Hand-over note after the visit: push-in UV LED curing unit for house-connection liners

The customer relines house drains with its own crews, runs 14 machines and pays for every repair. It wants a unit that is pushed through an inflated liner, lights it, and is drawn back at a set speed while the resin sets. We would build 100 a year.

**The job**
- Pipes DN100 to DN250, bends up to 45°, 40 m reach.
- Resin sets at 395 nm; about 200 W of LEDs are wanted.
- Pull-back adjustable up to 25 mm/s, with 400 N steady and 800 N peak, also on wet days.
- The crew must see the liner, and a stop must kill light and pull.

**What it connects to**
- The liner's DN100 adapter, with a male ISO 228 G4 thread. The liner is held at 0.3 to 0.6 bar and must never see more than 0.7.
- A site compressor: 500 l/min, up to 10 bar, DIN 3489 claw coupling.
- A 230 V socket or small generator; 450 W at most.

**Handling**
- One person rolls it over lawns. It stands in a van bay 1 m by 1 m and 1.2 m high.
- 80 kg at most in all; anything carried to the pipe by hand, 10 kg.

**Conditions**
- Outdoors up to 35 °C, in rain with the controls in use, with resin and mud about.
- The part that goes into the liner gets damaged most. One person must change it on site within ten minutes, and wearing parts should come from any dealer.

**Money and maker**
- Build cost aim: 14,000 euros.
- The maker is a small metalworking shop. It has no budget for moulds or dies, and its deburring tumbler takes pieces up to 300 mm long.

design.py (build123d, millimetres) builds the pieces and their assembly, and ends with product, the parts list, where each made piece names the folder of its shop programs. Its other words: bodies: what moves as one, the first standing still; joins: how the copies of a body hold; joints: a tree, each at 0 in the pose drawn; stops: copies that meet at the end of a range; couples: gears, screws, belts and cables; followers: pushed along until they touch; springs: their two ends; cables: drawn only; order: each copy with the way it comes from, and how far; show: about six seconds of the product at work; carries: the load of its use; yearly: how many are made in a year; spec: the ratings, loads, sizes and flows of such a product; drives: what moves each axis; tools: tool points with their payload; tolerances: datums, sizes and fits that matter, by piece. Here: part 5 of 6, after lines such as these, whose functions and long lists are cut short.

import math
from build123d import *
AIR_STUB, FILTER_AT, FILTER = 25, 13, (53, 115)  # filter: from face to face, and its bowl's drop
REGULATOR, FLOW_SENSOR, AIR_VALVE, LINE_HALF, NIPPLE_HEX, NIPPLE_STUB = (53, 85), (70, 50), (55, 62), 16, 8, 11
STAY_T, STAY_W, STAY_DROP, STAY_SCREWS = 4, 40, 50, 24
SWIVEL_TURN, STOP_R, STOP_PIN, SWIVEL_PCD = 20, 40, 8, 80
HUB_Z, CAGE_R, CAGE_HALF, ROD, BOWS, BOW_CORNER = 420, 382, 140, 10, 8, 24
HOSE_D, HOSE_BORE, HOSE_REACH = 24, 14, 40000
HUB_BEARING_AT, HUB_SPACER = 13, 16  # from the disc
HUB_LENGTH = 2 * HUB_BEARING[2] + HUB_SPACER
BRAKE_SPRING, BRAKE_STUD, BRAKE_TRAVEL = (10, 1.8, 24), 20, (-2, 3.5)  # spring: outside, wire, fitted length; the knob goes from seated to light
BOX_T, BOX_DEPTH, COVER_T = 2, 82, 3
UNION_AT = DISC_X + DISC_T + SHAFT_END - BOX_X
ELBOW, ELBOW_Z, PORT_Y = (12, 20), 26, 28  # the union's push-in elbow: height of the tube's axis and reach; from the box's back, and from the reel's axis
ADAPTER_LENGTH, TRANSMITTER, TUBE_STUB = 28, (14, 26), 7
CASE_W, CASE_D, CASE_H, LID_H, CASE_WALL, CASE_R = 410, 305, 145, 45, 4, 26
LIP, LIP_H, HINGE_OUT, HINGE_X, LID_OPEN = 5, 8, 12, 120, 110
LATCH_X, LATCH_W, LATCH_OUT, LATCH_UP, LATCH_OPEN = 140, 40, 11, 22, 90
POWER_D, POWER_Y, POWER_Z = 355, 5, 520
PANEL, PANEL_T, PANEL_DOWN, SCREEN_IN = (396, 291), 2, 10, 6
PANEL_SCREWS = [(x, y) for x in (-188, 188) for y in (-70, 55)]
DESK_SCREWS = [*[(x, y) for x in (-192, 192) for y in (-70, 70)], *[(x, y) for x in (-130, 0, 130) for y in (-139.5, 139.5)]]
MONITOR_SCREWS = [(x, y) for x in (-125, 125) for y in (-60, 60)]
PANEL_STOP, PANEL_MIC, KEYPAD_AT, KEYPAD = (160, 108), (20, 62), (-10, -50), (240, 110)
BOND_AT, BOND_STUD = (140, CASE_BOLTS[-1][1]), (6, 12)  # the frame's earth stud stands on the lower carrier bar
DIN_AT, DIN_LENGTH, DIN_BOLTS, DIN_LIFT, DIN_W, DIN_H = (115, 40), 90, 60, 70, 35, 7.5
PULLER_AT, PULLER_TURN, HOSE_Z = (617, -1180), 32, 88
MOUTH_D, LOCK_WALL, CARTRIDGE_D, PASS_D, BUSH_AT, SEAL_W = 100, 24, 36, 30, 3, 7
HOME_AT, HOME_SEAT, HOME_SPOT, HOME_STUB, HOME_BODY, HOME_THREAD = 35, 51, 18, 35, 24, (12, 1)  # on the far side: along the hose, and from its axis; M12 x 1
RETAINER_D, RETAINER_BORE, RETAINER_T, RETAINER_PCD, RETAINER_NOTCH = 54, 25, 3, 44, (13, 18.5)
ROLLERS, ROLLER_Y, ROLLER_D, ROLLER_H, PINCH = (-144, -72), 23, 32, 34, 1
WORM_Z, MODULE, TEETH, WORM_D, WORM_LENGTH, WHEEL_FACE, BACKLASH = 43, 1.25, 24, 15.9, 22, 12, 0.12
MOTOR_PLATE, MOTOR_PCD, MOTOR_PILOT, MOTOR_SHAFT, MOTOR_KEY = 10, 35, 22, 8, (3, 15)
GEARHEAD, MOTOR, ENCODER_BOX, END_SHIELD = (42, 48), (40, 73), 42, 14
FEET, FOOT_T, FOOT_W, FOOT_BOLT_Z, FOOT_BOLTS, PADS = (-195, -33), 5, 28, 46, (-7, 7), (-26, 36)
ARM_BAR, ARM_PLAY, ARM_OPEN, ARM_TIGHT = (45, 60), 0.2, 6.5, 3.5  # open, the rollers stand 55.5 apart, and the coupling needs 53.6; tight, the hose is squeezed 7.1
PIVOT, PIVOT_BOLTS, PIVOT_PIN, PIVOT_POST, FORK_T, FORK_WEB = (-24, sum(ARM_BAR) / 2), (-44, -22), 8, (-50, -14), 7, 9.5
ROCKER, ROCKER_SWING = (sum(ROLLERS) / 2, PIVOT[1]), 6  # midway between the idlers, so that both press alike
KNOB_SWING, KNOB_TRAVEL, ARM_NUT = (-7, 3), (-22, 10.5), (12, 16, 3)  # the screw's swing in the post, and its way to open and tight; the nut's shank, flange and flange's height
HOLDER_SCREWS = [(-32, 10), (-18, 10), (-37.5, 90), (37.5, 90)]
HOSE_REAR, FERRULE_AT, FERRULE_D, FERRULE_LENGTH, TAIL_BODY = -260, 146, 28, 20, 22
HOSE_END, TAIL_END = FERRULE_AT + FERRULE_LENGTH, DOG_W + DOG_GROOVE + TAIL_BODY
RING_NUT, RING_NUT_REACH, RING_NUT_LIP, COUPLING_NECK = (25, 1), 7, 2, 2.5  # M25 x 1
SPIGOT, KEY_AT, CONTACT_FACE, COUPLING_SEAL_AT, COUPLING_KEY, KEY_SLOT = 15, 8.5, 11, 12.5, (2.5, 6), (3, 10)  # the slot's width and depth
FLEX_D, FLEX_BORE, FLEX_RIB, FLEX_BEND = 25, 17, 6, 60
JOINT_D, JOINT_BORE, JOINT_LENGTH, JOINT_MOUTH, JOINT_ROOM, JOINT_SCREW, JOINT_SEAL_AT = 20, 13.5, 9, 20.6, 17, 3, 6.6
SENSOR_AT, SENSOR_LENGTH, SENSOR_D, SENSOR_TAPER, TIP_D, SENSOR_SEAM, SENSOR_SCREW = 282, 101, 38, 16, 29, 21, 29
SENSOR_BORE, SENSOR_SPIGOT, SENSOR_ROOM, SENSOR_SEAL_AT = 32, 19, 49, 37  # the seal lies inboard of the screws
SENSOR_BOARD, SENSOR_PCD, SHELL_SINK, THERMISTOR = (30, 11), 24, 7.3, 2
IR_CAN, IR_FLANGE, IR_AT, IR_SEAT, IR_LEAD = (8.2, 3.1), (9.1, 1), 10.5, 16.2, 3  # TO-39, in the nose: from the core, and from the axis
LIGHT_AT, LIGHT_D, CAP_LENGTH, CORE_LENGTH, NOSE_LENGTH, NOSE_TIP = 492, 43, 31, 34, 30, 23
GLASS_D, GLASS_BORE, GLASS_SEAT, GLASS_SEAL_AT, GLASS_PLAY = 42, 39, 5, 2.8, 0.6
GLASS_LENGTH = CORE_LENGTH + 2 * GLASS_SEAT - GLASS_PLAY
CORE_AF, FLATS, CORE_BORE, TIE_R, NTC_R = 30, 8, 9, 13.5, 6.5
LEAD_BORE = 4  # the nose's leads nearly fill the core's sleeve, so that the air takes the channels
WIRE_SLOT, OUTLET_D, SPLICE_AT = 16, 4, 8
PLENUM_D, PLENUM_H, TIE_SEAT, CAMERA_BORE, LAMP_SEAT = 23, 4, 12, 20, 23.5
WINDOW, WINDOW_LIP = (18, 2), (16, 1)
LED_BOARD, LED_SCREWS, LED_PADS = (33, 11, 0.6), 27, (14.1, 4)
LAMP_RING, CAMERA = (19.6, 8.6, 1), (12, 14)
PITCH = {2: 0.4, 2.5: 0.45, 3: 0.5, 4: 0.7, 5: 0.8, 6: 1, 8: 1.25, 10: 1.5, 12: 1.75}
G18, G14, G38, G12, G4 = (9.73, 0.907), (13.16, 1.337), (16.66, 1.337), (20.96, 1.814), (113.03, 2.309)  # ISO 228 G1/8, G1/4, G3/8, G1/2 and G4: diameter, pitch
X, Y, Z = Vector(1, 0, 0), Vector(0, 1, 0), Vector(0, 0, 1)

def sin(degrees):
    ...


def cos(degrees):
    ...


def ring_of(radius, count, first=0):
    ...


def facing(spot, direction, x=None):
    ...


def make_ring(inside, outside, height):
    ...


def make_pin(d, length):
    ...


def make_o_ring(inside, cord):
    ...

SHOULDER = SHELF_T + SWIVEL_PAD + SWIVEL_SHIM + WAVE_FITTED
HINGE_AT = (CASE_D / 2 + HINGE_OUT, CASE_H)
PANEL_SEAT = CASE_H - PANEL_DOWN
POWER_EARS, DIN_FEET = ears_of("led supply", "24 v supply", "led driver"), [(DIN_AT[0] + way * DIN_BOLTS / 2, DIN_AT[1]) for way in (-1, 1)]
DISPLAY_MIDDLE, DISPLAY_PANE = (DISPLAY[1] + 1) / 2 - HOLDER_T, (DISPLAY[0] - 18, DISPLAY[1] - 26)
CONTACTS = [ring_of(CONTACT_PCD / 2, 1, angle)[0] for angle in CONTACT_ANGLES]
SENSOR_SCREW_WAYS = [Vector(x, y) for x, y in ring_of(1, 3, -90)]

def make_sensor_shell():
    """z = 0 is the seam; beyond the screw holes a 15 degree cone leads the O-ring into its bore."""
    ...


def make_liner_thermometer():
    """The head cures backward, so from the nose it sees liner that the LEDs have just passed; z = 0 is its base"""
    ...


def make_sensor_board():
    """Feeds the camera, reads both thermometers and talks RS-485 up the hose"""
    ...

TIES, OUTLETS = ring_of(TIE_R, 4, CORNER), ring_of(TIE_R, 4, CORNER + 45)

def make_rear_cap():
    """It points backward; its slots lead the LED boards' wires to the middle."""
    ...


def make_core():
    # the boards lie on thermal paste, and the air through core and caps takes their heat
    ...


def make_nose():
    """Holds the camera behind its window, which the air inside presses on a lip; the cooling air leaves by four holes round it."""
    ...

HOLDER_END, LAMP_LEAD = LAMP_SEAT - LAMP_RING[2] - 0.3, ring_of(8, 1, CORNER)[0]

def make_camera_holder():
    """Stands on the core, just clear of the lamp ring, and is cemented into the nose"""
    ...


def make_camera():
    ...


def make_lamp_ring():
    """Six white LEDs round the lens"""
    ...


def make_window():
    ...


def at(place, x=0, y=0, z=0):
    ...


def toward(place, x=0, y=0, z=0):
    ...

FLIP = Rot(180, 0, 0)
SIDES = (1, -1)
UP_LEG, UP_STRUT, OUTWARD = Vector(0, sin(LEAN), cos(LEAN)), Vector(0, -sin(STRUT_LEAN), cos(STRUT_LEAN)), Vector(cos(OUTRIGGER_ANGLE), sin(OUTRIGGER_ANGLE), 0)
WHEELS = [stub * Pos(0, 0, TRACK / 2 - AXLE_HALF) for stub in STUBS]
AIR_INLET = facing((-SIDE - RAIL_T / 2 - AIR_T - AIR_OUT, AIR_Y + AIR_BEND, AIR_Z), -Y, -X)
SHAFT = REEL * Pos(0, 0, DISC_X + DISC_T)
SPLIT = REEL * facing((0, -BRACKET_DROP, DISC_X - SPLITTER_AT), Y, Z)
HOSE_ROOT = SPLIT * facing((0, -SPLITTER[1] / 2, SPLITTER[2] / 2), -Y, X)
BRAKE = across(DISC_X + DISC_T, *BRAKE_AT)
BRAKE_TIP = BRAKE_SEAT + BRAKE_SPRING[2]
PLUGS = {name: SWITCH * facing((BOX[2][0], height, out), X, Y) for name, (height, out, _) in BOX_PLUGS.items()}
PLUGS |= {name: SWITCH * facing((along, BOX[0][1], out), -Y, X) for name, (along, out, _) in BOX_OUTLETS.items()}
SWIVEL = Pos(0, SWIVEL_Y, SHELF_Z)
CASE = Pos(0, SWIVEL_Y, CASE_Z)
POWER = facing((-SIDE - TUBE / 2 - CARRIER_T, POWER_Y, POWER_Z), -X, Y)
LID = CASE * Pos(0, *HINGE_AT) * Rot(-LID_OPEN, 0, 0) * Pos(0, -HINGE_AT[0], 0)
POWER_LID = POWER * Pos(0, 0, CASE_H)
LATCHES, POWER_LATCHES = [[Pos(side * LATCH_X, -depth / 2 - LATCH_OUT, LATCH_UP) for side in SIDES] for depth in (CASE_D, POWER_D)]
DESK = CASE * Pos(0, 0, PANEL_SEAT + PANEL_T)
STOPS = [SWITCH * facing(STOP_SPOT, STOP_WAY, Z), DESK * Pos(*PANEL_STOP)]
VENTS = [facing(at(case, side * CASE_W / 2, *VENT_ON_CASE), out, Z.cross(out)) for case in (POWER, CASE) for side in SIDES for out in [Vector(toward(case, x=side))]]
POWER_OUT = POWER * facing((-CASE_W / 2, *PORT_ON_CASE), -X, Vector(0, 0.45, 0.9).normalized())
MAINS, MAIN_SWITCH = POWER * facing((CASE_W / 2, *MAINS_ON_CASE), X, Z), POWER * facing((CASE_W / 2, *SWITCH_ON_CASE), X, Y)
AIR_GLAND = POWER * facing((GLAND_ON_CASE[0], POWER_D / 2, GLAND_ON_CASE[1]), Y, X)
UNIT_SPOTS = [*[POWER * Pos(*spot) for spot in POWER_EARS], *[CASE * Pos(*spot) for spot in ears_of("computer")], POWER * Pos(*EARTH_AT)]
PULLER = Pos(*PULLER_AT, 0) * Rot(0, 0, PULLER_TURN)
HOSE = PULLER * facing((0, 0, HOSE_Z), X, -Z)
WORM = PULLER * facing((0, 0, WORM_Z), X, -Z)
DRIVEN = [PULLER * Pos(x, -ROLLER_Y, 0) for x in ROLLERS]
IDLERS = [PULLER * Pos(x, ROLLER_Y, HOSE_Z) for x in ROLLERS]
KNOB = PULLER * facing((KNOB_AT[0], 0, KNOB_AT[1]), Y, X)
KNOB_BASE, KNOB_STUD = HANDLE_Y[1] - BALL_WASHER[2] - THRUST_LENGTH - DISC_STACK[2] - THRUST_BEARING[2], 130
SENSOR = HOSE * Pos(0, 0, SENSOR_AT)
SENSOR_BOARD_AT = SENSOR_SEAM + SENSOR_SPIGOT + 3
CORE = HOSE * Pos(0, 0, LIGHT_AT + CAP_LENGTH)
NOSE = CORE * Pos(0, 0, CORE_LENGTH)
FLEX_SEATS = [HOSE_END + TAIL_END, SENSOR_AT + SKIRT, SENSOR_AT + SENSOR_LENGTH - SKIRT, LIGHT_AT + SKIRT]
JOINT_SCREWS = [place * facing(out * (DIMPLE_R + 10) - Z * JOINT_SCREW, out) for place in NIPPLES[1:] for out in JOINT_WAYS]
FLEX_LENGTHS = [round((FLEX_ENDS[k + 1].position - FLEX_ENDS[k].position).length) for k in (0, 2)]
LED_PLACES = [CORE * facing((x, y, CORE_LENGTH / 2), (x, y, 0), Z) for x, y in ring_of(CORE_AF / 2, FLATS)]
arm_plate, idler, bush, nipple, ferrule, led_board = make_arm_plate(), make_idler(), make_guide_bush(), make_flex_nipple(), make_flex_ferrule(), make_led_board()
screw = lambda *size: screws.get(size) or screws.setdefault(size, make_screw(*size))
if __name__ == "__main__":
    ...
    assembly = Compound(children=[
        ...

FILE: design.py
        SENSOR * Pos(0, 0, SENSOR_SEAL_AT) * make_o_ring(29.5, 1.5),  # Sensor seal-1
        SENSOR * Pos(0, 0, SENSOR_SEAM) * make_sensor_shell(),  # Sensor shell-1
        *[SENSOR * facing(Z * SENSOR_SCREW + way * (SENSOR_D / 2 - 0.29), way) * screw("sunk", 3, 6) for way in SENSOR_SCREW_WAYS],  # Shell screw
        *[SENSOR * Pos(x, y, SENSOR_BOARD_AT - 3) * make_ring(2.2, 4, 3) for x, y in ring_of(SENSOR_PCD / 2, 2)],  # Board spacer
        SENSOR * Pos(0, 0, SENSOR_BOARD_AT) * make_sensor_board(),  # Sensor board-1
        *[SENSOR * Pos(x, y, SENSOR_BOARD_AT + 1.6) * screw("pan", 2, 8) for x, y in ring_of(SENSOR_PCD / 2, 2)],  # Sensor board screw
        CORE * Pos(0, 1, -SPLICE_AT - 6) * make_pin(4.6, 6),  # LED splice-1
        CORE * FLIP * make_rear_cap(),  # Rear cap-1
        CORE * make_core(),  # Core-1
        CORE * Pos(NTC_R, 0, 0) * make_pin(THERMISTOR, 12),  # Core thermometer-1
        CORE * make_ring(LEAD_BORE, CORE_BORE + 0.2, CORE_LENGTH),  # Cable sleeve-1
        *[place * led_board for place in LED_PLACES],  # LED board
        *[place * Pos(way * LED_SCREWS / 2, 0, LED_BOARD[2]) * screw("pan", 2, 5) for place in LED_PLACES for way in SIDES],  # LED screw
        *[place * Pos(0, 0, GLASS_SEAL_AT) * make_o_ring(36.5, 1.5) for place in (CORE * FLIP, NOSE)],  # Glass seal
        CORE * Pos(0, 0, GLASS_PLAY / 2 - GLASS_SEAT) * make_ring(GLASS_BORE, GLASS_D, GLASS_LENGTH),  # Glass sleeve-1
        NOSE * make_nose(),  # Nose-1
        NOSE * facing((0, IR_SEAT, IR_AT), Y) * make_liner_thermometer(),  # Liner thermometer-1
        NOSE * make_camera_holder(),  # Camera holder-1
        NOSE * Pos(0, 0, HOLDER_END - CAMERA[1]) * make_camera(),  # Camera-1
        NOSE * Pos(0, 0, LAMP_SEAT - LAMP_RING[2]) * make_lamp_ring(),  # Lamp ring-1
        NOSE * Pos(0, 0, NOSE_LENGTH - WINDOW_LIP[1] - WINDOW[1]) * make_window(),  # Window-1
        *[NOSE * Pos(x, y, TIE_SEAT) * screw("cap", 2.5, 50) for x, y in TIES],  # Tie screw
    ])


# ================================================================ the product
def copies(name, *numbers):
    return [f"{name}-{n}" for n in numbers]


def every(name, count):
    return copies(name, *range(1, count + 1))


def thread(male, d, pitch, start, end):
    """From one height on the piece's z to another, or between two points."""
    point = lambda p: list(p) if isinstance(p, tuple) else [0, 0, p]
    return {"male": male, "d": d, "pitch": pitch, "from": point(start), "to": point(end)}


def tapped(d, spots, start, end):
    return [thread(False, d, PITCH[d], (x, y, start), (x, y, end)) for x, y in spots]


def both_ports(length):
    return [thread(False, *G12, 0, 14), thread(False, *G12, length, length - 14)]


def made(name, material, finish, **more):
    return {name: {"folder": name.lower().replace(" ", "_"), "material": material, "finish": finish, **more}}


def bought(name, what, material=None, finish=None, grams=None, **more):
    return {name: {"bought": what, **{k: v for k, v in (("material", material), ("finish", finish), ("grams", grams)) if v}, **more}}


def standard(parts):
    return {name: {"bought": size, "finish": "stainless steel"} for size, names in parts.items() for name in names}


STAINLESS, STAINLESS_BAR, ALUMINIUM, SHEET, ACETAL = "stainless steel 304", "stainless steel 303", "aluminium 6061-T6", "aluminium 5052-H32", "acetal (POM)"
STEEL, BRIGHT, BLACK, CASE_BLACK, RED, YELLOW = "stainless steel", "aluminium", "black paint", "#1e1f21 plastic", "#d81e28 plastic", "#f2c81e plastic"
BLACK_ANODISED = "#26272a anodised"
GEARMOTOR = "DC motor 24 V 50 W 3000 rpm with 6:1 gearhead and encoder"
UNION_NAME = "rotary union with slip ring and absolute multi-turn encoder, one air way 10 bar, 2 x 10 A and 10 x 2 A"

PIECES = {
    **{k: v for name in ("Leg", "Crush sleeve", "Strut", "Cross tube", "Axle tube", "Outrigger", "Corner gusset", "Stub axle", "Side rail", "Hub web", "Brake boss", "Carrier bar", "Air bracket", "Air stay", "Right gusset", "Left gusset",
                         "Shelf", "Bow", "Open ring", "Flat ring", "Hub disc", "Splitter bracket", "Seal retainer", "Anchor ring", "Coupling anchor", "Guide plate", "Guide stem", "Brake spring", "Opening spring")
       for k, v in made(name, STAINLESS, STEEL).items()},
    **{k: v for name in ("Reel shaft", "Shaft spacer", "Drive roller", "Roller cap", "Idler", "Inner spacer", "Flex nipple", "Coupling nipple") for k, v in made(name, STAINLESS_BAR, STEEL).items()},
    **{k: v for name in ("Tray post", "Bearing housing", "Outer spacer", "Splitter", "Gear cover", "Bearing sleeve", "Motor plate", "Airlock", "Handle", "Display block", "Sensor cap", "Sensor shell", "Rear cap", "Core", "Nose")
       for k, v in made(name, ALUMINIUM, BRIGHT).items()},
    **{k: v for name in ("Tray", "Switch box", "Chassis", "Control panel", "Foot bracket", "Display holder") for k, v in made(name, SHEET, BRIGHT).items()},
    **{k: v for name in ("Swivel hub", "Pivot post", "Clamp post", "Arm plate", "Arm bar", "Rocker block") for k, v in made(name, ALUMINIUM, BLACK_ANODISED).items()},
    **{k: v for name in ("Swivel pad", "Guide bush", "Pin insert", "Socket insert") for k, v in made(name, ACETAL, "black plastic").items()},
    **{k: v for name in ("Drive board", "Sensor board") for k, v in made(name, "FR4", "green plastic").items()},
    **{k: v for name in ("LED board", "Lamp ring") for k, v in made(name, "FR4", "white plastic").items()},
    **{k: v for name in ("Camera holder", "Brake pad") for k, v in made(name, "phenolic laminate", "black plastic").items()},
    **{k: v for name in ("Hose ferrule", "Flex ferrule") for k, v in made(name, STAINLESS, STEEL, set=True).items()},
    **made("Roller shaft", "stainless steel 420", STEEL),
    **made("Box gasket", "foam", "black rubber"), **made("Panel gasket", "foam", "black rubber"),
    **made("Guard panel", "PC V0", "clear"),
    **made("Gear housing", ALUMINIUM, "#7b7d80 anodised"),
    **made("Case plate", SHEET, BLACK_ANODISED),
    **made("Box cover", SHEET, "#7a1230 paint"),
    **made("Screen panel", SHEET, "white paint"),
    **made("Worm", "alloy steel 42CrMo4", "steel"),
    **made("Arm nut", "phosphor bronze", "bronze", threads=[thread(False, 8, PITCH[8], ARM_BAR[0] - ARM_BAR[1], ARM_NUT[2])]),
    **made("Thrust sleeve", "phosphor bronze", "bronze"),
    **made("Hose tail", STAINLESS_BAR, STEEL, threads=[thread(True, *RING_NUT, TAIL_END, TAIL_END - RING_NUT_REACH + 1)]),
    **made("Ring nut", "brass C360", "nickel", threads=[thread(False, *RING_NUT, -RING_NUT_REACH, 0)]),
    **standard({
        "ISO4026 M6x10": ["Post set screw"], "ISO4026 M3x10": ["Joint screw"], "ISO7380 M6x12": ["Tray screw"], "ISO7380 M6x20": ["Case screw", "Air bracket bolt"], "ISO7380 M6x16": ["Rail bolt"], "ISO7380 M6x40": ["Shelf bolt"], "ISO7380 M6x45": ["Guide bolt"], "ISO7380 M8x16": ["Wheel screw"],
        "ISO7380 M5x12": ["Box screw"], "ISO7380 M5x16": ["Front foot screw", "Arm screw"], "ISO7380 M5x30": ["Rear foot screw"], "ISO7380 M4x12": ["Guard screw"], "ISO7380 M4x30": ["Fan screw"], "ISO7380 M4x16": ["Lower display screw", "Vent screw"],
        "ISO7380 M4x10": ["Box cover screw", "Panel screw", "Upper display screw", "DIN rail screw", "Stay screw"], "ISO7380 M4x8": ["Bond screw"], "ISO10511 M4": ["Vent nut", "Stud nut"], "ISO7040 M6": ["Rail nut", "Shelf nut", "Case nut"], "ISO7040 M8": ["Knob nut"],
        "ISO10642 M3x6": ["Shell screw"], "ISO10642 M4x12": ["Case plate screw", "Roller screw"], "ISO10642 M4x16": ["Motor screw"], "ISO10642 M4x20": ["Cover screw"],
        "ISO4762 M2.5x50": ["Tie screw"], "ISO4762 M3x8": ["Encoder screw"], "ISO4762 M3x10": ["Retainer screw"], "ISO4762 M4x6": ["Tether screw"], "ISO4762 M4x20": ["Motor plate screw"],
        "ISO4762 M4x25": ["End screw"], "ISO4762 M5x10": ["Splitter screw"], "ISO4762 M5x20": ["Handle screw"], "ISO4762 M5x25": ["Post screw"], "ISO4762 M6x12": ["Hub screw", "Housing screw"], "ISO4762 M6x16": ["Bracket screw", "Stem screw"],
        "ISO4762 M6x25": ["Handle bolt"], "ISO4762 M6x30": ["Display bolt"], "ISO4762 M6x35": ["Airlock screw"], "ISO7045 M2x5": ["LED screw"], "ISO7045 M2x8": ["Sensor board screw"],
        "ISO7045 M3x6": ["Board screw", "Monitor screw"], "ISO2338 2.5x6": ["Coupling key"], "ISO2338 2.5x8": ["Insert dowel"], "ISO2338 4x16": ["Cover dowel"], "ISO2338 4x12": ["Display dowel"], "ISO2338 8x20": ["Stop pin"], "ISO2338 8x40": ["Pivot pin", "Rocker pin"],
        "STANDOFF M3x8": ["Board standoff"], "STANDOFF M4x25": ["Torque pin"], "STUD M4x10": ["Box stud"], "STUD M4x12": ["Chassis stud"]}),
    **bought("Worm inner ring", "ball bearing 6901-2RS 12 x 24 x 6", "bearing steel 100Cr6", "steel", 4), **bought("Worm outer ring", "ball bearing 6901-2RS 12 x 24 x 6", "bearing steel 100Cr6", "steel", 7),
    **bought("Roller inner ring", "ball bearing 6001-2RS 12 x 28 x 8", "bearing steel 100Cr6", "steel", 8), **bought("Roller outer ring", "ball bearing 6001-2RS 12 x 28 x 8", "bearing steel 100Cr6", "steel", 14),
    **bought("Hinge pin", "grooved pin ISO 8740 4 x 60", STAINLESS, STEEL), **bought("Bonded seal", "bonded seal 6.7 x 11 x 1, stainless with NBR lip", STAINLESS, STEEL),
    **bought("Joint seal", "ORING 17.5x1.5"), **bought("Coupling seal", "ORING 19.5x1.5"), **bought("Sensor seal", "ORING 29.5x1.5"), **bought("Glass seal", "ORING 36.5x1.5", "silicone"),
    **bought("Hub inner ring", "ball bearing 6006-2RS 30 x 55 x 13", "bearing steel 100Cr6", "steel", 40), **bought("Hub outer ring", "ball bearing 6006-2RS 30 x 55 x 13", "bearing steel 100Cr6", "steel", 76),
    **bought("Idler inner ring", "flanged ball bearing F698-2RS 8 x 19 x 6", "bearing steel 100Cr6", "steel", 2.5), **bought("Idler outer ring", "flanged ball bearing F698-2RS 8 x 19 x 6", "bearing steel 100Cr6", "steel", 6),
    **bought("Worm wheel", "throated worm wheel DIN 3975, CuSn12, module 1.25, 24 teeth, right hand, bore 12 with keyway", "phosphor bronze", "bronze"),
    **bought("Housing cap", "sealing cap 20 x 3", "rubber NBR", "black rubber"),
    **bought("Thrust bearing", "needle thrust bearing AXK 0821 with two washers, 8 x 21 x 4", "bearing steel 100Cr6", "steel", 7),
    **bought("Disc stack", "stack of twelve disc springs DIN 2093 20 x 8.2 x 0.8, in series", "spring steel", "blackened steel", 20),
    **bought("Spherical washer", "spherical washer and seat DIN 6319 C and D, 8.4 x 17", STAINLESS, STEEL),
    **bought("Key", "parallel key DIN 6885 A 4 x 4 x 10", "steel C45", "steel"),
    **bought("Wheel washer", "washer ISO 7093 8.4 x 24 x 2", STAINLESS, STEEL),
    **bought("Swivel washer", "thrust washer 12 x 25 x 1", "phosphor bronze", "bronze"), **bought("Swivel spring washer", "wave spring washer DIN 137 B12, 13 x 24 x 1.2, 3 high", "stainless spring steel 301", STEEL, 3),
    **bought("Swivel screw", "shoulder screw ISO 7379 12 x 10, M10", STAINLESS, STEEL, threads=[thread(True, 10, 1.5, -SHOULDER, -SHOULDER - 14)]),
    **bought("Shaft nut", "lock nut KMK 6 M30 x 1.5 with locking screw", "steel C45", "steel", threads=[thread(False, 30, 1.5, 0, 9)]),
    **bought("Small lock nut", "lock nut M16 x 1.5", "brass C360", "nickel", threads=[thread(False, 16, 1.5, 0, 3)]),
    **bought("Large lock nut", "lock nut M25 x 1.5", "brass C360", "nickel", threads=[thread(False, 25, 1.5, 0, 4)]),
    **bought("Coupling nut", "lock nut M14 x 1", "brass C360", "nickel", threads=[thread(False, 14, 1, 0, 3)]),
    **bought("Valve nut", "lock nut G1/2", "brass C360", "nickel", threads=[thread(False, *G12, 0, 6)]),
    **{k: v for name, length in (("Cover spacer", BOX_DEPTH - BOX_T), ("Rail spacer", DIN_LIFT))
       for k, v in bought(name, f"hexagon spacer M4 x {length}, tapped both ends", ALUMINIUM, BRIGHT, threads=[thread(False, 4, 0.7, 0, 12), thread(False, 4, 0.7, length, length - 12)]).items()},
    **bought("DIN rail", "slotted top-hat rail TH 35-7.5, 90 long", "galvanised steel DX51D", "zinc steel"), **bought("Lead grommet", "sealing grommet IP67 for lead 5, hole 12, sheet 2", "rubber EPDM", "black rubber"),
    **bought("Board spacer", "nylon spacer 2.2 x 4 x 3", "PA6", "white plastic"),
    **bought("Earth tag", "ring terminal M4 with toothed washer", "brass C260", "tin"),
    **bought("Bond stud", "tapped weld stud ISO 13918 IT M4, 6 x 12", STAINLESS, STEEL, threads=tapped(4, [(0, 0)], BOND_STUD[1], BOND_STUD[1] - 8)),
    **bought("Case sleeve", "spacer sleeve 6.6 x 12 x 4", STAINLESS, STEEL),
    **bought("Foot", "ribbed rubber foot 50 for tube 25 x 2", "rubber", "black rubber"),
    **bought("Strap", "hook-and-loop webbing strap 25 x 650", "fabric", "black plastic", 20),
    **bought("Guide ring", "polished round ring 8 x 35", STAINLESS, STEEL),
    **bought("Hose clip", "spring clip for tube 25 with eye for hose 14", "stainless spring steel 301", STEEL, 9, flexible=True),
    **bought("End plug", "ribbed plug for tube 25 x 2", "TPE", "black plastic"),
    **bought("Grip", "sack truck grip with knuckle guard for tube 25", "TPE", RED, 130),
    **bought("Clip", "spring clip with cable eye for tube 25", "stainless spring steel 301", STEEL, 7, flexible=True),
    **bought("Tyre", "pneumatic wheel 3.00-4, 260 x 85, bore 20", "rubber", "black rubber", 850), **bought("Rim", "pneumatic wheel 3.00-4, 260 x 85, bore 20", "PP", RED, 300),
    **bought("Rubber foot", "rubber foot 20 x 15 with short M4 stud", "rubber", "black rubber", 8, threads=[thread(True, 4, 0.7, 0, FOOT_T - 0.5)]),
    **bought("Brake knob", "star knob 40 with stud M12 x 20", STAINLESS, STEEL, 85, threads=[thread(True, 12, 1.75, 0, -BRAKE_STUD)]),
    **bought("Clamp knob", "fluted knob 38 with stud M8 x 130", STAINLESS, "#b4142d plastic", 66, threads=[thread(True, 8, 1.25, -45, -KNOB_STUD)]),
    **bought("Ball valve", "ball valve G1/2 16 bar with lever", "brass CW617N", "nickel", 210, threads=[thread(True, *G12, 0, -AIR_STUB), thread(False, *G12, 66, 51)]),
    **bought("Valve lever", "ball valve G1/2 16 bar with lever", "steel DC01", "#1458c8 plastic", 35),
    **bought("Claw coupling", "claw coupling DIN 3489 G1/2", "ductile iron", "zinc steel", 160, threads=[thread(True, *G12, 0, -12)]),
    **bought("Air filter", "compressed air filter and water separator G1/2, 5 um, 10 bar", ALUMINIUM, BLACK, 240, threads=both_ports(FILTER[0])),
    **bought("Regulator", "pressure regulator G1/2, 10 bar in, 0.5 to 4 bar out, 1500 l/min, with gauge and locking knob", ALUMINIUM, BLACK, 290, threads=both_ports(REGULATOR[0])),
    **bought("Flow sensor", "air flow sensor G1/2, 10 to 1000 l/min, 24 V 1 W, IP65, with switching and analogue outputs", ALUMINIUM, BLACK, 160,
             threads=[*both_ports(FLOW_SENSOR[0]), *[thread(False, 4, PITCH[4], *[(0, LINE_HALF - y, (FLOW_SENSOR[0] + way * STAY_SCREWS) / 2) for y in (0, 8)]) for way in SIDES]]),
    **bought("Air valve", "solenoid valve G1/2, two-way, normally shut, 24 V 5 W, IP65", "brass CW617N", BLACK, 420, threads=both_ports(AIR_VALVE[0])),

    **bought("Double nipple", "hexagon double nipple G1/2", "brass C360", "nickel", threads=[thread(True, *G12, 0, -NIPPLE_STUB), thread(True, *G12, NIPPLE_HEX, NIPPLE_HEX + NIPPLE_STUB)]),
    **bought("Air line gland", "cable gland M16 x 1.5 with insert for two leads 4", "brass C360", "nickel", 24, threads=[thread(True, 16, 1.5, 0, -8)]),
    **bought("Valve fitting", "hose fitting G1/2 for hose 14 x 9, with clamping nut", "brass C360", "nickel", 55, threads=[thread(True, *G12, 0, -11)]),
    **bought("Inlet fitting", "hose fitting G1/2 for hose 14 x 9, with clamping nut and sealing face", "brass C360", "nickel", 55, threads=[thread(True, *G12, 0, -11)]),
    **bought("Inlet adapter", "push-in adapter, female G1/2, for tube 8", "brass C360", "nickel", 35, threads=[thread(False, *G12, 0, 12)]),
    **bought("Air elbow", "swivelling push-in elbow G1/4 for tube 8", "brass C360", "nickel", 22, threads=[thread(True, *G14, 0, -8)]),
    **bought("Hose fitting", "crimp fitting G1/2 for hose 24", STAINLESS, STEEL, 140, threads=[thread(True, *G12, 0, -11)]),
    **bought("Air fitting", "push-in fitting G1/4 for tube 8", "brass C360", "#1458c8 plastic", 18, threads=[thread(True, *G14, 0, -8)]),
    **bought("Wire gland", "pressure-tight cable gland M12 x 1.5", "brass C360", "nickel", 16, threads=[thread(True, 12, 1.5, 0, -8)]),
    **bought("Tube coupling", "bulkhead quick coupling M14 x 1 for tube 8, with female G1/8", "brass C360", "brass", 55, threads=[thread(True, 14, 1, 0, -TUBE_STUB), thread(False, *G18, -TUBE_STUB, 0)]),
    **bought("Pressure sensor", "pressure transmitter G1/8, 0 to 1 bar, 5 V", STAINLESS, STEEL, 22, threads=[thread(True, *G18, 0, -6)]),
    **bought("Home switch", "inductive proximity switch M12 x 1, flush, 4 mm on all metals, 24 V, break contact, pressure-tight with sealing shoulder", STAINLESS, STEEL, 45, threads=[thread(True, *HOME_THREAD, 0, -HOME_STUB)]),
    **bought("Mouth gasket", "self-adhesive flat gasket 112 x 100 x 3 for G4", "rubber NBR", "black rubber"),
    **bought("Exhaust valve", "adjustable exhaust throttle G3/8, bore 10, with gauge port for tube 8", "brass C360", "brass", 65, threads=[thread(True, *G38, 0, -9)]),
    **bought("Relief valve", "safety relief valve G3/8, bore 10, starts to open at 0.62 bar, passes 500 l/min at 0.68 bar", "brass C360", "brass", 50, threads=[thread(True, *G38, 0, -9)]),
    **bought("Safety valve", "safety relief valve G3/8, 4 bar", "brass C360", "brass", 50, threads=[thread(True, *G38, 0, -9)]),
    **bought("Union rotor", UNION_NAME, STAINLESS, STEEL, 130, threads=[thread(True, 20, 1.5, 0, -12)]),
    **bought("Union stator", UNION_NAME, ALUMINIUM, BLACK, 300, threads=[thread(False, *G14, *[(0, PORT_Y - y, ELBOW_Z - UNION_AT) for y in (0, 10)])]),
    **bought("Stop button", "emergency stop button 22 mm, IP65", "PA6", RED, 25, threads=[thread(True, 22, 1, 0, -14)]),
    **bought("Stop collar", "emergency stop legend ring 44", "PC", YELLOW),
    **bought("Contact block", "contact block, two break contacts 24 V 6 A", "PA6", "black plastic", 30, threads=[thread(False, 22, 1, 0, 13)]),
    **bought("Reset button", "flush push button 22 mm, IP65", "PA6", "#1458c8 plastic", 15, threads=[thread(True, 22, 1, 0, -14)]),
    **bought("Reset block", "contact block, one make contact 24 V 6 A", "PA6", "black plastic", 22, threads=[thread(False, 22, 1, 0, 13)]),
    **bought("Main switch", "rotary main switch handle 48 x 48 for a 22 mm hole, lockable, IP65", "PA6 V0", YELLOW, 20, threads=[thread(True, 22, 1, -CASE_WALL, -16)]),
    **bought("Main switch knob", "rotary main switch handle 48 x 48 for a 22 mm hole, lockable, IP65", "PA6 V0", RED, 15),
    **bought("Main switch block", "main switch body, two poles 230 V 16 A", "PA6 V0", "black plastic", 60, threads=[thread(False, 22, 1, 0, 13)]),
    **bought("Monitor connector", "keyed connector M16, 12 poles 60 V 3 A, socket and plug", "brass C360", "nickel", 45, threads=[thread(True, 16, 1.5, 0, -8)]),
    **bought("Harness connector", "keyed connector M16, 14 poles 60 V 5 A, socket and plug", "brass C360", "nickel", 50, threads=[thread(True, 16, 1.5, 0, -8)]),
    **bought("Motor connector", "keyed connector M16, 14 poles 60 V 5 A, motor end", "brass C360", "nickel", 40, threads=[thread(True, 16, 1.5, 0, -8)]),
    **bought("System connector", "keyed connector M25, 6 poles 60 V 16 A and 12 signal poles, socket and plug", "brass C360", "nickel", 170, threads=[thread(True, 25, 1.5, 0, -10)]),
    **bought("Power connector", "keyed connector M25, 6 poles 60 V 16 A and 12 signal poles, socket and angled plug", "brass C360", "nickel", 190, threads=[thread(True, 25, 1.5, 0, -12)]),
    **bought("Mains inlet", "mains inlet 230 V 16 A IP65 with earth", "PA6 V0", "black plastic", 35, threads=[thread(True, 25, 1.5, 0, -12)]),
    **bought("Power case", "hard case shell 420 x 390 with handle, side ports", "PP", CASE_BLACK, 1700, threads=tapped(4, PANEL_SCREWS, PANEL_SEAT, PANEL_SEAT - 10)),
    **bought("Power case handle", "hard case shell 420 x 390 with handle, side ports", "PP", CASE_BLACK, 90),
    **bought("Power case lid", "hard case lid 420 x 390 with latches", "PP", CASE_BLACK, 900), **bought("Power case latch", "hard case lid 420 x 390 with latches", "ABS", CASE_BLACK, 20),
    **bought("Monitor case", "hard case shell 420 x 340 with handle, inner flange, rear port", "PP", CASE_BLACK, 1820, threads=tapped(4, DESK_SCREWS, PANEL_SEAT, PANEL_SEAT - 10)),
    **bought("Monitor case handle", "hard case shell 420 x 340 with handle, inner flange, rear port", "PP", CASE_BLACK, 90),
    **bought("Name plate", "hard case shell 420 x 340 with handle, inner flange, rear port", "ABS", "white plastic"),
    **bought("Monitor case lid", "hard case lid 420 x 340 with latches and inserts", "PP", CASE_BLACK, 900, threads=tapped(4, PANEL_SCREWS, SCREEN_IN + PANEL_T, SCREEN_IN + PANEL_T + 10)),
    **bought("Monitor case latch", "hard case lid 420 x 340 with latches and inserts", "ABS", CASE_BLACK, 20),
    **bought("LED supply", "potted power supply 230 V to 48 V 320 W, fused", ALUMINIUM, BRIGHT, 1880), **bought("Control supply", "potted power supply 230 V to 24 V 150 W, fused", ALUMINIUM, BRIGHT, 1120),
    **bought("Breaker", "residual-current and overload breaker 230 V 10 A 30 mA, two poles", "PA6 V0", "light grey plastic", 220),
    **bought("Stop relay", "two-channel stop relay 24 V with input for a reset button, two contact paths 60 V 16 A", "PA6 V0", "#f2c81e plastic", 300),
    **bought("LED driver", "constant-current LED driver 48 V in, 6.4 A out, with isolated 24 V enable and PWM dimming input, dark when open", ALUMINIUM, BLACK, 280),
    **bought("Computer", "control computer with video recorder 24 V 20 W", ALUMINIUM, BLACK, 1100),
    **bought("Vent plate", "filter louvre 92 x 92 for 80 mm fans, IP54, with mat and gasket", "ABS V0", "#d5d7d9 plastic", 35),
    **bought("Fan", "fan 80 x 15, 24 V 2 W", "PBT-GF30", "black plastic", 60),
    **bought("Keypad", "self-adhesive membrane keypad, 18 keys", "PET", "light grey plastic", 60),
    **bought("Microphone socket", "sealed microphone socket M16", "brass C360", "nickel", 18, threads=[thread(True, 16, 1.5, 0, -22)]),
    **bought("Microphone", "plug-in gooseneck microphone", "ABS", "#303234 plastic", 45),
    **bought("Monitor", "panel monitor 10.4 inch 24 V 12 W, IP65 all round, with sealed plug", ALUMINIUM, "#9a9da0 paint", 1100, threads=tapped(3, MONITOR_SCREWS, 0, -5.5)),
    **bought("Monitor pane", "panel monitor 10.4 inch 24 V 12 W, IP65 all round, with sealed plug", "glass", "#dfe5e4 plastic", 100),
    **bought("Display", "display 7 inch 24 V 6 W", "ABS", "#2a2c2e plastic", 420, threads=tapped(4, [(x, y - DISPLAY_MIDDLE) for x, y in HOLDER_SCREWS], 0, 10)),
    **bought("Display pane", "display 7 inch 24 V 6 W", "glass", "#7c8585 plastic", 35),
    **bought("Motor", GEARMOTOR, "mild steel S235", BLACK, 560, threads=[thread(False, 16, 1.5, (-9, 3, -GEARHEAD[1] - MOTOR[1] - ENCODER_BOX), (-9, 3, 10 - GEARHEAD[1] - MOTOR[1] - ENCODER_BOX))]),
    **bought("Gearhead", GEARMOTOR, "steel C45", "steel", 280, threads=tapped(4, ring_of(MOTOR_PCD / 2, 4, 45), 0, -9)),
    **bought("Motor shaft", GEARMOTOR, "steel C45", "steel", 110), **bought("Type plate", GEARMOTOR, SHEET, BRIGHT),
    **bought("Harness tie", "cable tie 4.8 x 100", "PA6", "white plastic"), **bought("Tube marker", "marker sleeve for tube 8", "PVC", "#f2c81e plastic"),
    **bought("Distributor", "three-way sensor distributor 24 V", "PA6", "light grey plastic", 30),
    **bought("Distance encoder", "magnetic kit encoder 5 V, 1024 counts", "PC", "black plastic", 8),
    **bought("Lip seal", "split rod seal 24 x 36 x 7", "rubber NBR", "#1458c8 plastic"),
    **bought("Hose coil", "hybrid air and power hose 24, wound part, 46 m", "TPU", "#202124 plastic", 14000),
    **bought("Hose", "hybrid air and power hose 24, free end", "TPU", "#202124 plastic", 130),
    **bought("Rear flex", f"spiral-spring polyurethane hose 25 x 17, {FLEX_LENGTHS[0]} long", "TPU", "#0a46b4 plastic", 45, flexible=True),
    **bought("Front flex", f"spiral-spring polyurethane hose 25 x 17, {FLEX_LENGTHS[1]} long", "TPU", "#0a46b4 plastic", 60, flexible=True),
    **bought("Glass sleeve", f"precision-bore quartz tube 42 x 1.5 x {GLASS_LENGTH:g}, bore within 0.05, ends ground within 0.1", "glass", "clear", 18), **bought("Window", "sapphire window 18 x 2", "glass", "clear", 2),
    **bought("Cable sleeve", "silicone sleeving 4 x 9, 34 long", "silicone", "white plastic"), **bought("Cable bush", "silicone sleeving 14 x 17, 10 long", "silicone", "white plastic"),
    **bought("Pin contact", "pin contact size 20, 60 V 7.5 A, barbed, with solder terminal", "brass C360", "gold"),
    **bought("Socket contact", "sprung socket contact size 20, 60 V 7.5 A, barbed, with solder terminal", "phosphor bronze", "gold"),
    **bought("LED splice", "two-pole crimp splice terminal 60 V 10 A, insulated", "PA6", "white plastic", 1),
    **bought("Camera", "camera module 12 mm, 5 V 0.5 W", ALUMINIUM, BLACK, 4),
    **bought("Core thermometer", "thermistor probe NTC 10k, 2 x 12", STAINLESS, STEEL), **bought("Liner thermometer", "infrared thermometer MLX90614, TO-39, 5 V, SMBus", STAINLESS, STEEL),
    **bought("Rope stop", "swaged end stop 4 x 4 for wire rope 1.5", STAINLESS, STEEL),
}


def roller_parts(n):
    return [*copies("Roller inner ring", n, n + 2), *copies("Shaft spacer", n, n + 2), *copies("Key", n, n + 2), *[f"{name}-{n}" for name in ("Roller shaft", "Worm wheel", "Drive roller", "Roller cap", "Roller screw")]]


NIPPLE_COPIES, SEAL_COPIES, ANCHOR_COPIES = [[f"Coupling {a}-1", *every(b, 3)] for a, b in (("nipple", "Flex nipple"), ("seal", "Joint seal"), ("anchor", "Anchor ring"))]
PIN_COPIES, SOCKET_COPIES = every("Pin contact", len(CONTACTS)), every("Socket contact", len(CONTACTS))


def flex_end(n):
    return [SEAL_COPIES[n - 1], ANCHOR_COPIES[n - 1], f"Flex ferrule-{n}", f"Rope stop-{n}"]


DESK_COPIES, SCREEN_COPIES = every("Panel screw", len(DESK_SCREWS)), every("Panel screw", len(DESK_SCREWS) + len(PANEL_SCREWS))[len(DESK_SCREWS):]
COMPUTER_STUDS, EARTH_STUD = range(len(POWER_EARS) + 1, len(UNIT_SPOTS)), len(UNIT_SPOTS)
POWER_STUDS = [n for n in range(1, EARTH_STUD + len(DIN_FEET) + 1) if n not in COMPUTER_STUDS]

BODIES = {
    "frame": ["Leg-1"],
    "air lever": ["Valve lever-1"],
    "switch knob": ["Main switch knob-1"],
    "brake knob": ["Brake knob-1"],
    "power lid": ["Power case lid-1"],
    "rear power latch": ["Power case latch-1"],
    "front power latch": ["Power case latch-2"],
    "right wheel": ["Tyre-1", "Rim-1"],
    "left wheel": ["Tyre-2", "Rim-2"],
    "reel": ["Hub disc-1", *every("Bow", BOWS), "Open ring-1", "Flat ring-1", "Hose coil-1", "Reel shaft-1", *every("Hub screw", 2), *every("Bracket screw", 2), *every("Hub inner ring", 2), "Inner spacer-1", "Shaft nut-1",
             "Splitter bracket-1", "Splitter-1", *every("Splitter screw", 2), "Hose fitting-1", "Air fitting-1", "Wire gland-1", "Safety valve-1", "Union rotor-1"],
    "monitor case": ["Monitor case-1", "Monitor case handle-1", "Name plate-1", "Swivel pad-1", "Swivel hub-1", "Stop pin-1", "Swivel washer-1", "Swivel spring washer-1", "Swivel screw-1", "Case plate-1",
                     *every("Case plate screw", 4), *copies("Hinge pin", 3, 4), "Chassis-2", *copies("Case sleeve", 5, 6, 7, 8), *copies("Case screw", 5, 6, 7, 8), *copies("Case nut", 5, 6, 7, 8), "Computer-1", *copies("Chassis stud", *COMPUTER_STUDS), *copies("Stud nut", *COMPUTER_STUDS),
                     *copies("Vent plate", 3, 4), "Fan-3", *copies("Fan screw", 9, 10, 11, 12), *every("Vent screw", 4), *copies("Vent nut", *range(9, 17)), "Lead grommet-1", "Monitor connector-2", *copies("Small lock nut", 3, 4), "Control panel-1", "Keypad-1", "Microphone socket-1",
                     "Panel gasket-1", *DESK_COPIES, "Stop collar-2", "Stop button-2", "Contact block-2", "Reset button-1", "Reset block-1"],
    "microphone": ["Microphone-1"],
    "lid": ["Monitor case lid-1", "Screen panel-1", *SCREEN_COPIES, "Monitor-1", "Monitor pane-1", *every("Monitor screw", 4)],
    "right latch": ["Monitor case latch-1"],
    "left latch": ["Monitor case latch-2"],
    "worm": ["Worm-1", *every("Worm inner ring", 2), "Motor shaft-1"],
    "rear roller": roller_parts(1),
    "front roller": roller_parts(2),
    "swing arm": ["Arm bar-1", "Arm nut-1"],
    "rocker": [*every("Arm plate", 2), "Rocker block-1", *every("Arm screw", 4), "Rocker pin-1", *every("Idler outer ring", 4), "Distance encoder-1", *every("Encoder screw", 2)],
    "rear idler": ["Idler-1", *copies("Idler inner ring", 1, 3)],
    "front idler": ["Idler-2", *copies("Idler inner ring", 2, 4)],
    "knob": ["Clamp knob-1", "Thrust bearing-1", "Disc stack-1", "Thrust sleeve-1", "Spherical washer-1", "Knob nut-1"],
    "hose": ["Hose-1", "Hose ferrule-1", "Hose tail-1", "Socket insert-1", *SOCKET_COPIES, "Insert dowel-1", "Coupling nipple-1", "Pin insert-1", *PIN_COPIES, "Coupling key-1", "Ring nut-1", *flex_end(1), "Rear flex-1"],
    "sensor module": ["Sensor cap-1", *every("Flex nipple", 2), *flex_end(2), *flex_end(3), *every("Joint screw", 6), "Sensor seal-1", "Sensor shell-1", *every("Shell screw", 3), *every("Board spacer", 2),
                      "Sensor board-1", *every("Sensor board screw", 2), "Cable bush-1", "Front flex-1"],
    "light module": ["Rear cap-1", "Flex nipple-3", *flex_end(4), *copies("Joint screw", 7, 8, 9), "Core-1", "Core thermometer-1", "Cable sleeve-1", "LED splice-1", *every("LED board", FLATS), *every("LED screw", 2 * FLATS), *every("Glass seal", 2), "Glass sleeve-1",
                     "Nose-1", "Liner thermometer-1", "Camera holder-1", "Camera-1", "Lamp ring-1", "Window-1", *every("Tie screw", 4)],
}

WELDS = [  # TIG, purged
    *[(f"{a}-{n}", f"{b}-{n}") for n in (1, 2) for a, b in (("Strut", "Leg"), ("Side rail", "Leg"), ("Side rail", "Strut"))],
    *[(f"{a}-{n}", b) for n in (1, 2) for a, b in (("Leg", "Cross tube-1"), ("Strut", "Axle tube-1"), ("Stub axle", "Axle tube-1"), ("Carrier bar", "Leg-2"), ("Carrier bar", "Strut-2"))],
    *[(f"Crush sleeve-{n}", f"Leg-{(n + 1) // 2}") for n in range(1, 5)],
    *[("Hub web-1", other) for other in ("Leg-1", "Strut-1", "Side rail-1", "Brake boss-1")], ("Outrigger-1", "Leg-1"), ("Shelf-1", "Right gusset-1"), ("Shelf-1", "Left gusset-1"),
    *[(f"Corner gusset-{2 * k + n}", other) for k, tubes in enumerate((("Leg-1", "Cross tube-1"), ("Leg-2", "Cross tube-1"), ("Leg-1", "Outrigger-1"))) for n in (1, 2) for other in tubes],
    ("Guide ring-1", "Guide stem-1"), ("Guide ring-2", "Guide plate-1"), ("Air stay-1", "Side rail-2"), ("Bond stud-1", "Carrier bar-1"),
    *[(bow, other) for bow in every("Bow", BOWS) for other in ("Hub disc-1", "Flat ring-1", "Open ring-1")]]
PRESSES = [
    *[(f"{a}-{n}", f"Leg-{n}") for n in (1, 2) for a in ("Foot", "Grip")], ("End plug-1", "Outrigger-1"), ("Cable sleeve-1", "Core-1"), ("Cable bush-1", "Sensor cap-1"), ("Coupling key-1", "Coupling nipple-1"), ("Stop pin-1", "Swivel hub-1"), ("Display dowel-1", "Handle-1"), ("Lead grommet-1", "Control panel-1"),
    ("Insert dowel-1", "Hose tail-1"), *[(contact, "Pin insert-1") for contact in PIN_COPIES], *[(contact, "Socket insert-1") for contact in SOCKET_COPIES],
    *[(f"{ring}-{n}", seat) for n in (1, 2) for ring, seat in (("Hub inner ring", "Reel shaft-1"), ("Hub outer ring", "Bearing housing-1"), ("Worm inner ring", "Worm-1"), ("Housing cap", "Gear housing-1"), ("Cover dowel", "Gear housing-1"))],
    *[(part, "Switch box-1") for part in ("Torque pin-1", *every("Box stud", 4), *every("Board standoff", 4))],  # clinched: the sheet flows into their undercuts
    *[(f"Chassis stud-{n}", "Chassis-1" if n in POWER_STUDS else "Chassis-2") for n in (*POWER_STUDS, *COMPUTER_STUDS)],  # clinched likewise
    *[(f"Hinge pin-{n}", "Power case-1" if n < 3 else "Monitor case-1") for n in range(1, 5)],
    *[(f"Roller inner ring-{n}", f"Roller shaft-{2 - n % 2}") for n in range(1, 5)],
    *[(f"Idler inner ring-{n}", f"Idler-{2 - n % 2}") for n in range(1, 5)], *[(f"Idler outer ring-{n}", f"Arm plate-{(n + 1) // 2}") for n in range(1, 5)],
    ("Arm nut-1", "Arm bar-1"), ("Pivot pin-1", "Pivot post-1"), *[("Rocker pin-1", plate) for plate in every("Arm plate", 2)]]
CRIMPS = [("Hose ferrule-1", "Hose-1"), ("Hose tail-1", "Hose-1"), *[(part, "Rear flex-1" if n < 3 else "Front flex-1") for n, nipple in enumerate(NIPPLE_COPIES, 1) for part in (nipple, f"Flex ferrule-{n}")]]
# Screws without a lock nut are set with threadlocker, and pipe threads with sealant
JOINS = [*[[a, b, "weld"] for a, b in WELDS], *[[a, b, "press"] for a, b in PRESSES], *[[a, b, "crimp"] for a, b in CRIMPS],
         ["Clip-1", "Leg-1", "clamp"], ["Clip-2", "Strut-1", "clamp"], ["Clip-3", "Leg-1", "clamp"], *[[clip, "Axle tube-1", "clamp"] for clip in every("Hose clip", 2)], ["Strap-1", "Tray-1", "tie"],
         ["Breaker-1", "DIN rail-1", "snap"], ["Stop relay-1", "DIN rail-1", "snap"],
         ["Box gasket-1", "Box cover-1", "glue"], ["Mouth gasket-1", "Airlock-1", "glue"], ["Keypad-1", "Control panel-1", "glue"], ["Monitor pane-1", "Monitor-1", "glue"], ["Display pane-1", "Display-1", "glue"],
         ["Window-1", "Nose-1", "glue"], ["Core thermometer-1", "Core-1", "glue"], ["Liner thermometer-1", "Nose-1", "glue"], ["Camera-1", "Camera holder-1", "glue"],
         ["Camera holder-1", "Nose-1", "glue"], ["Lamp ring-1", "Nose-1", "glue"]]  # high-temperature silicone cement in the head

ALONG, AWAY = Vector(toward(PULLER, x=1)), Vector(toward(PULLER, y=1))
FEED_HOME = LOCK_WALL + RETAINER_T - FERRULE_AT
KNOB_OPEN, KNOB_TIGHT = [round(mm / PITCH[8] * 360) for mm in KNOB_TRAVEL]  # the disc springs' own travel is left out
BRAKE_TIGHT, BRAKE_OFF = [round(mm / PITCH[12] * 360) for mm in BRAKE_TRAVEL]


def hinge(name, on, moves, spot, axis, **more):
    return {"name": name, "type": "hinge", "on": on, "moves": moves, "at": list(spot), "axis": list(axis), **more}


def flex(name, on, moves, middle, piece):
    """The section bends along all its length and in any plane; one hinge at its middle, in the plane of the pipe's bend"""
    return hinge(name, on, moves, at(HOSE, z=middle), Z, range=[-FLEX_BEND, FLEX_BEND], flexes=piece)


POWER_CATCHES = ("rear power latch", "front power latch")
JOINTS = [
    hinge("reel", "frame", "reel", at(SHAFT, z=HUB_BEARING_AT + HUB_LENGTH / 2), X, holds_by=["Brake pad-1", "Hub disc-1"]),
    {"name": "brake", "type": "screw", "on": "frame", "moves": "brake knob", "at": at(BRAKE, z=BRAKE_TIP + BRAKE_STUD / 2), "axis": X, "pitch": PITCH[12], "range": [BRAKE_TIGHT, BRAKE_OFF]},  # it also screws right out
    hinge("right wheel", "frame", "right wheel", at(WHEELS[0]), X),
    hinge("left wheel", "frame", "left wheel", at(WHEELS[1]), X),
    hinge("air lever", "frame", "air lever", at(AIR_INLET, 22, 0, 34), -X, range=[0, 90], holds_by=["Valve lever-1", "Ball valve-1"]),
    hinge("main switch", "frame", "switch knob", at(MAIN_SWITCH), Y, range=[0, 90], holds_by=["Main switch knob-1", "Main switch-1"]),
    hinge("swivel", "frame", "monitor case", at(SWIVEL), Z, range=[-SWIVEL_TURN, SWIVEL_TURN], holds_by=["Swivel washer-1", "Shelf-1"]),
    {"name": "microphone", "type": "slide", "on": "monitor case", "moves": "microphone", "at": at(DESK, *PANEL_MIC), "axis": Z, "range": [0, 400], "loose": True},
    hinge("lid", "monitor case", "lid", at(CASE, 0, *HINGE_AT), X, range=[0, LID_OPEN]),
    *[hinge(name, "lid", name, at(LID * place), X, range=[0, LATCH_OPEN], holds_by=[f"Monitor case latch-{n}", "Monitor case lid-1"]) for n, name, place in zip((1, 2), ("right latch", "left latch"), LATCHES)],
    *[hinge(name, "power lid", name, at(POWER_LID * place), Y, range=[-LATCH_OPEN, 0], holds_by=[f"Power case latch-{n}", "Power case lid-1"]) for n, name, place in zip((1, 2), POWER_CATCHES, POWER_LATCHES)],
    hinge("power lid", "frame", "power lid", at(POWER, 0, POWER_D / 2 + HINGE_OUT, CASE_H), Y, range=[-LID_OPEN, 0], after={name: -LATCH_OPEN for name in POWER_CATCHES}, holds_by=["Power case latch-1", "Power case-1"]),
    {"name": "feed", "type": "slide", "on": "frame", "moves": "hose", "at": at(HOSE, z=BUSH_AT + 7), "axis": ALONG, "range": [FEED_HOME, HOSE_REACH], "comes_out": True},
    hinge("worm", "frame", "worm", at(WORM, z=sum(ROLLERS) / 2), ALONG),
    hinge("rear roller", "frame", "rear roller", at(DRIVEN[0], z=WORM_Z), Z),
    hinge("front roller", "frame", "front roller", at(DRIVEN[1], z=WORM_Z), Z),
    hinge("clamp", "frame", "swing arm", at(PULLER, *PIVOT, HOSE_Z), Z, range=[-ARM_OPEN, ARM_TIGHT]),
    hinge("rocker", "swing arm", "rocker", at(PULLER, *ROCKER, HOSE_Z), Z, range=[-ROCKER_SWING, ROCKER_SWING], after={"knob": KNOB_OPEN}, holds_by="load"),
    hinge("rear idler", "rocker", "rear idler", at(IDLERS[0]), Z),
    hinge("front idler", "rocker", "front idler", at(IDLERS[1]), Z),
    {"name": "knob", "type": "screw", "on": "swing arm", "moves": "knob", "at": at(KNOB, z=sum(ARM_BAR) / 2), "axis": AWAY, "pitch": PITCH[8], "range": [KNOB_OPEN, KNOB_TIGHT]},
    flex("rear bend", "hose", "sensor module", sum(FLEX_SEATS[:2]) / 2, "Rear flex-1"),
    flex("front bend", "sensor module", "light module", sum(FLEX_SEATS[2:]) / 2, "Front flex-1"),
]


def put(parts, way=None, travel=30, **more):
    step = {"put": [parts] if isinstance(parts, str) else list(parts), **more}
    return step | ({"from": [round(v, 6) for v in way], "travel": travel} if way is not None else {})


def group(name, steps, way=None, travel=30, **more):
    return [{"group": name, "steps": steps}, put("@" + name, way, travel, **more)]


def bearing(kind, n, way, travel=30):
    return put([f"{kind} inner ring-{n}", f"{kind} outer ring-{n}"], way, travel)


def up(place):
    return Vector(toward(place, z=1))


def moves(*steps):
    return [[round(v, 3) for v in step] for step in steps]


def through_wall(part, nut, place):
    return [put(part, up(place), 20), put(nut, -up(place), 9)]


def stop_steps(n):
    way = up(STOPS[n - 1])
    return [put(f"Stop collar-{n}", way, 10), put(f"Stop button-{n}", way, 20), put(f"Contact block-{n}", -way, 13)]


def vent_steps(n):
    way, numbers = up(VENTS[n - 1]), range(4 * n - 3, 4 * n + 1)
    inside = moves(-way * 30, up(POWER if n < 3 else CASE) * 130)
    fan = [put(f"Fan-{n}", path=inside), put(copies("Fan screw", *numbers), way, 32)] if n < 4 else [put(every("Vent screw", 4), way, 20)]
    return [put(f"Vent plate-{n}", way, 10), *fan, put(copies("Vent nut", *numbers), path=inside)]


def flex_steps(n, piece, first_nipple):
    """The tension rope comes with both stops swaged on, and passes the nipples' bores; the section is pushed a little short while the anchor rings go on."""
    ends = ((n, -ALONG), (n + 1, ALONG))
    return [put(piece), *[put(f"Flex ferrule-{k}", way, 15) for k, way in ends], *first_nipple, put(NIPPLE_COPIES[n], ALONG, 18),
            *[step for k, way in ends for out in [JOINT_LENGTH if k > 1 else SPIGOT + 5]
              for step in (*[put(SEAL_COPIES[k - 1], way, 10)] * (k > 1), put(ANCHOR_COPIES[k - 1], path=moves(way * out, AWAY * 22)), put(f"Rope stop-{k}", way, out))]]


def joint_screws(joint):
    return [put(f"Joint screw-{n}", up(JOINT_SCREWS[n - 1]), 15) for n in range(3 * joint - 2, 3 * joint + 1)]


BETWEEN_BOWS = Vector(0, -cos(180 / BOWS), sin(180 / BOWS)) * 560
ORDER = [
    # welded frame
    put("Leg-1"), put("Cross tube-1", -X), put("Leg-2", -X), put(copies("Crush sleeve", 1, 2), X), put(copies("Crush sleeve", 3, 4), -X),
    put(every("Strut", 2), -UP_STRUT, 40), put("Axle tube-1", -UP_STRUT), put("Stub axle-1", X, 35), put("Stub axle-2", -X, 35),
    put("Side rail-1", X), put("Side rail-2", -X), *group("web", [put("Hub web-1"), put("Brake boss-1", -X)], -X, 60), put(every("Carrier bar", 2), -X), put(["Bond stud-1", "Air stay-1"], -X), put("Outrigger-1", OUTWARD), put(every("Corner gusset", 4), -Y),
    put(copies("Corner gusset", 5, 6), OUTWARD.cross(Z)),
    put(every("Foot", 2), -Z, 20), put("Tray post-1", OUTWARD, 130), put("Post set screw-1", -Z, 12), put("End screw-1", -Z, 27), put("End plug-1", OUTWARD, 20), put(every("Clip", 3), X, 30),
    put("Tray-1", X, 40), put("Tray screw-1", Z, 15), put("Strap-1", in_place="threaded"), put(every("Hose clip", 2), Y, 30), put(copies("Rail bolt", 1, 2), X, 20), put(copies("Rail nut", 1, 2), -X, 12),
    *group("air inlet", [put("Air bracket-1"), put(["Ball valve-1", "Valve lever-1"], -Y, 25), put("Valve nut-1", Y, 22), put("Claw coupling-1", -Y, 15),
                         *[put(part, Y, 15) for part in ("Air filter-1", "Double nipple-1", "Regulator-1", "Double nipple-2", "Flow sensor-1", "Double nipple-3", "Air valve-1", "Valve fitting-1")]], -X, 80),
    put(every("Air bracket bolt", 2), -X, 24), put(copies("Rail nut", 3, 4), X, 12), put(every("Stay screw", 2), -Z, 12),
    *[step for n, side in zip((1, 2), SIDES) for step in (put([f"Tyre-{n}", f"Rim-{n}"], X * side, 90), put(f"Wheel washer-{n}", X * side, 10), put(f"Wheel screw-{n}", X * side, 20))],
    put(every("Grip", 2), UP_LEG, 190),
    # reel
    *group("hub", [put("Bearing housing-1"), bearing("Hub", 1, X, 50), put("Reel shaft-1", -X, 70), put("Inner spacer-1", X, 45), put("Outer spacer-1", X, 45), bearing("Hub", 2, X, 25), put("Shaft nut-1", X, 12)], X, 70),
    put(every("Housing screw", 4), X, 20), put("Brake knob-1", X, 35), put("Brake spring-1", -X, 30), put("Brake pad-1", -X, 30),
    *group("cage", [put("Hub disc-1"), put(every("Bow", BOWS), -X), put("Flat ring-1", -X, 300), put("Open ring-1", -X)], path=[[-6, 0, 0], [0, -770, 460]]),
    put(every("Hub screw", 2), path=moves(-X * 60, BETWEEN_BOWS)),
    *group("splitter", [put("Splitter-1"), put("Hose fitting-1", up(HOSE_ROOT), 15), put("Air fitting-1", X, 12), put("Wire gland-1", X, 12), put("Safety valve-1", -X, 12), put("Splitter bracket-1", -up(SPLIT), 10),
                        put(every("Splitter screw", 2), -up(SPLIT), 12)], path=moves(-X * 40, BETWEEN_BOWS)),
    put(every("Bracket screw", 2), path=moves(-X * 28, BETWEEN_BOWS.rotate(Axis.X, -90))),
    # shelf and hose guide
    *group("shelf", [put("Shelf-1"), put(["Right gusset-1", "Left gusset-1"], -Z)], Z, 250), *group("guide", [put("Guide plate-1"), put("Guide ring-2", -Z)], -Y, 600),
    put(every("Shelf bolt", 2), X, 45), put(every("Guide bolt", 2), -X, 50), put(copies("Shelf nut", 1, 2), -X, 13), put(copies("Shelf nut", 3, 4), X, 13),
    *group("inner eye", [put("Guide stem-1"), put("Guide ring-1", X)], path=moves(X * 60, BETWEEN_BOWS.rotate(Axis.X, -90))), put("Stem screw-1", -X, 45), put("Hose coil-1", in_place="wound"),
    # switch box
    *group("box", [put("Switch box-1"), put(["Torque pin-1", *every("Box stud", 4), *every("Board standoff", 4)], -X, 30), put("Inlet fitting-1", Y, 14), put("Inlet adapter-1", -Y, 12),
                   *through_wall("Monitor connector-1", "Small lock nut-1", PLUGS["monitor"]), *through_wall("Harness connector-1", "Small lock nut-2", PLUGS["harness"]),
                   *through_wall("System connector-1", "Large lock nut-1", PLUGS["system"]), *through_wall("Tube coupling-1", "Coupling nut-1", PLUGS["tube"])], X, 30),
    put(every("Box screw", 4), X, 95), put("Drive board-1", X, 90), put(every("Board screw", 4), X, 90), put("Pressure sensor-1", path=moves(Z * 8, X * 40)),
    *group("union", [put(["Union rotor-1", "Union stator-1"]), put("Air elbow-1", Z, 10)], X, 90), put("Tether screw-1", X, 70), *stop_steps(1)[:2], put("Contact block-1", path=moves(-up(STOPS[0]) * 13, X * 60)),
    put(every("Cover spacer", 4), X, 90), *group("box cover", [put("Box cover-1"), put("Box gasket-1", -X, 10)], X, 10), put(every("Box cover screw", 4), X, 12),
    # power case
    *group("power shell", [put(["Power case-1", "Power case handle-1"]), *through_wall("Air line gland-1", "Small lock nut-5", AIR_GLAND)], -X, 120),
    *vent_steps(1), *vent_steps(2), *through_wall("Mains inlet-1", "Large lock nut-2", MAINS), *through_wall("Power connector-1", "Large lock nut-3", POWER_OUT),
    put(every("Case sleeve", 4), -X, 150),
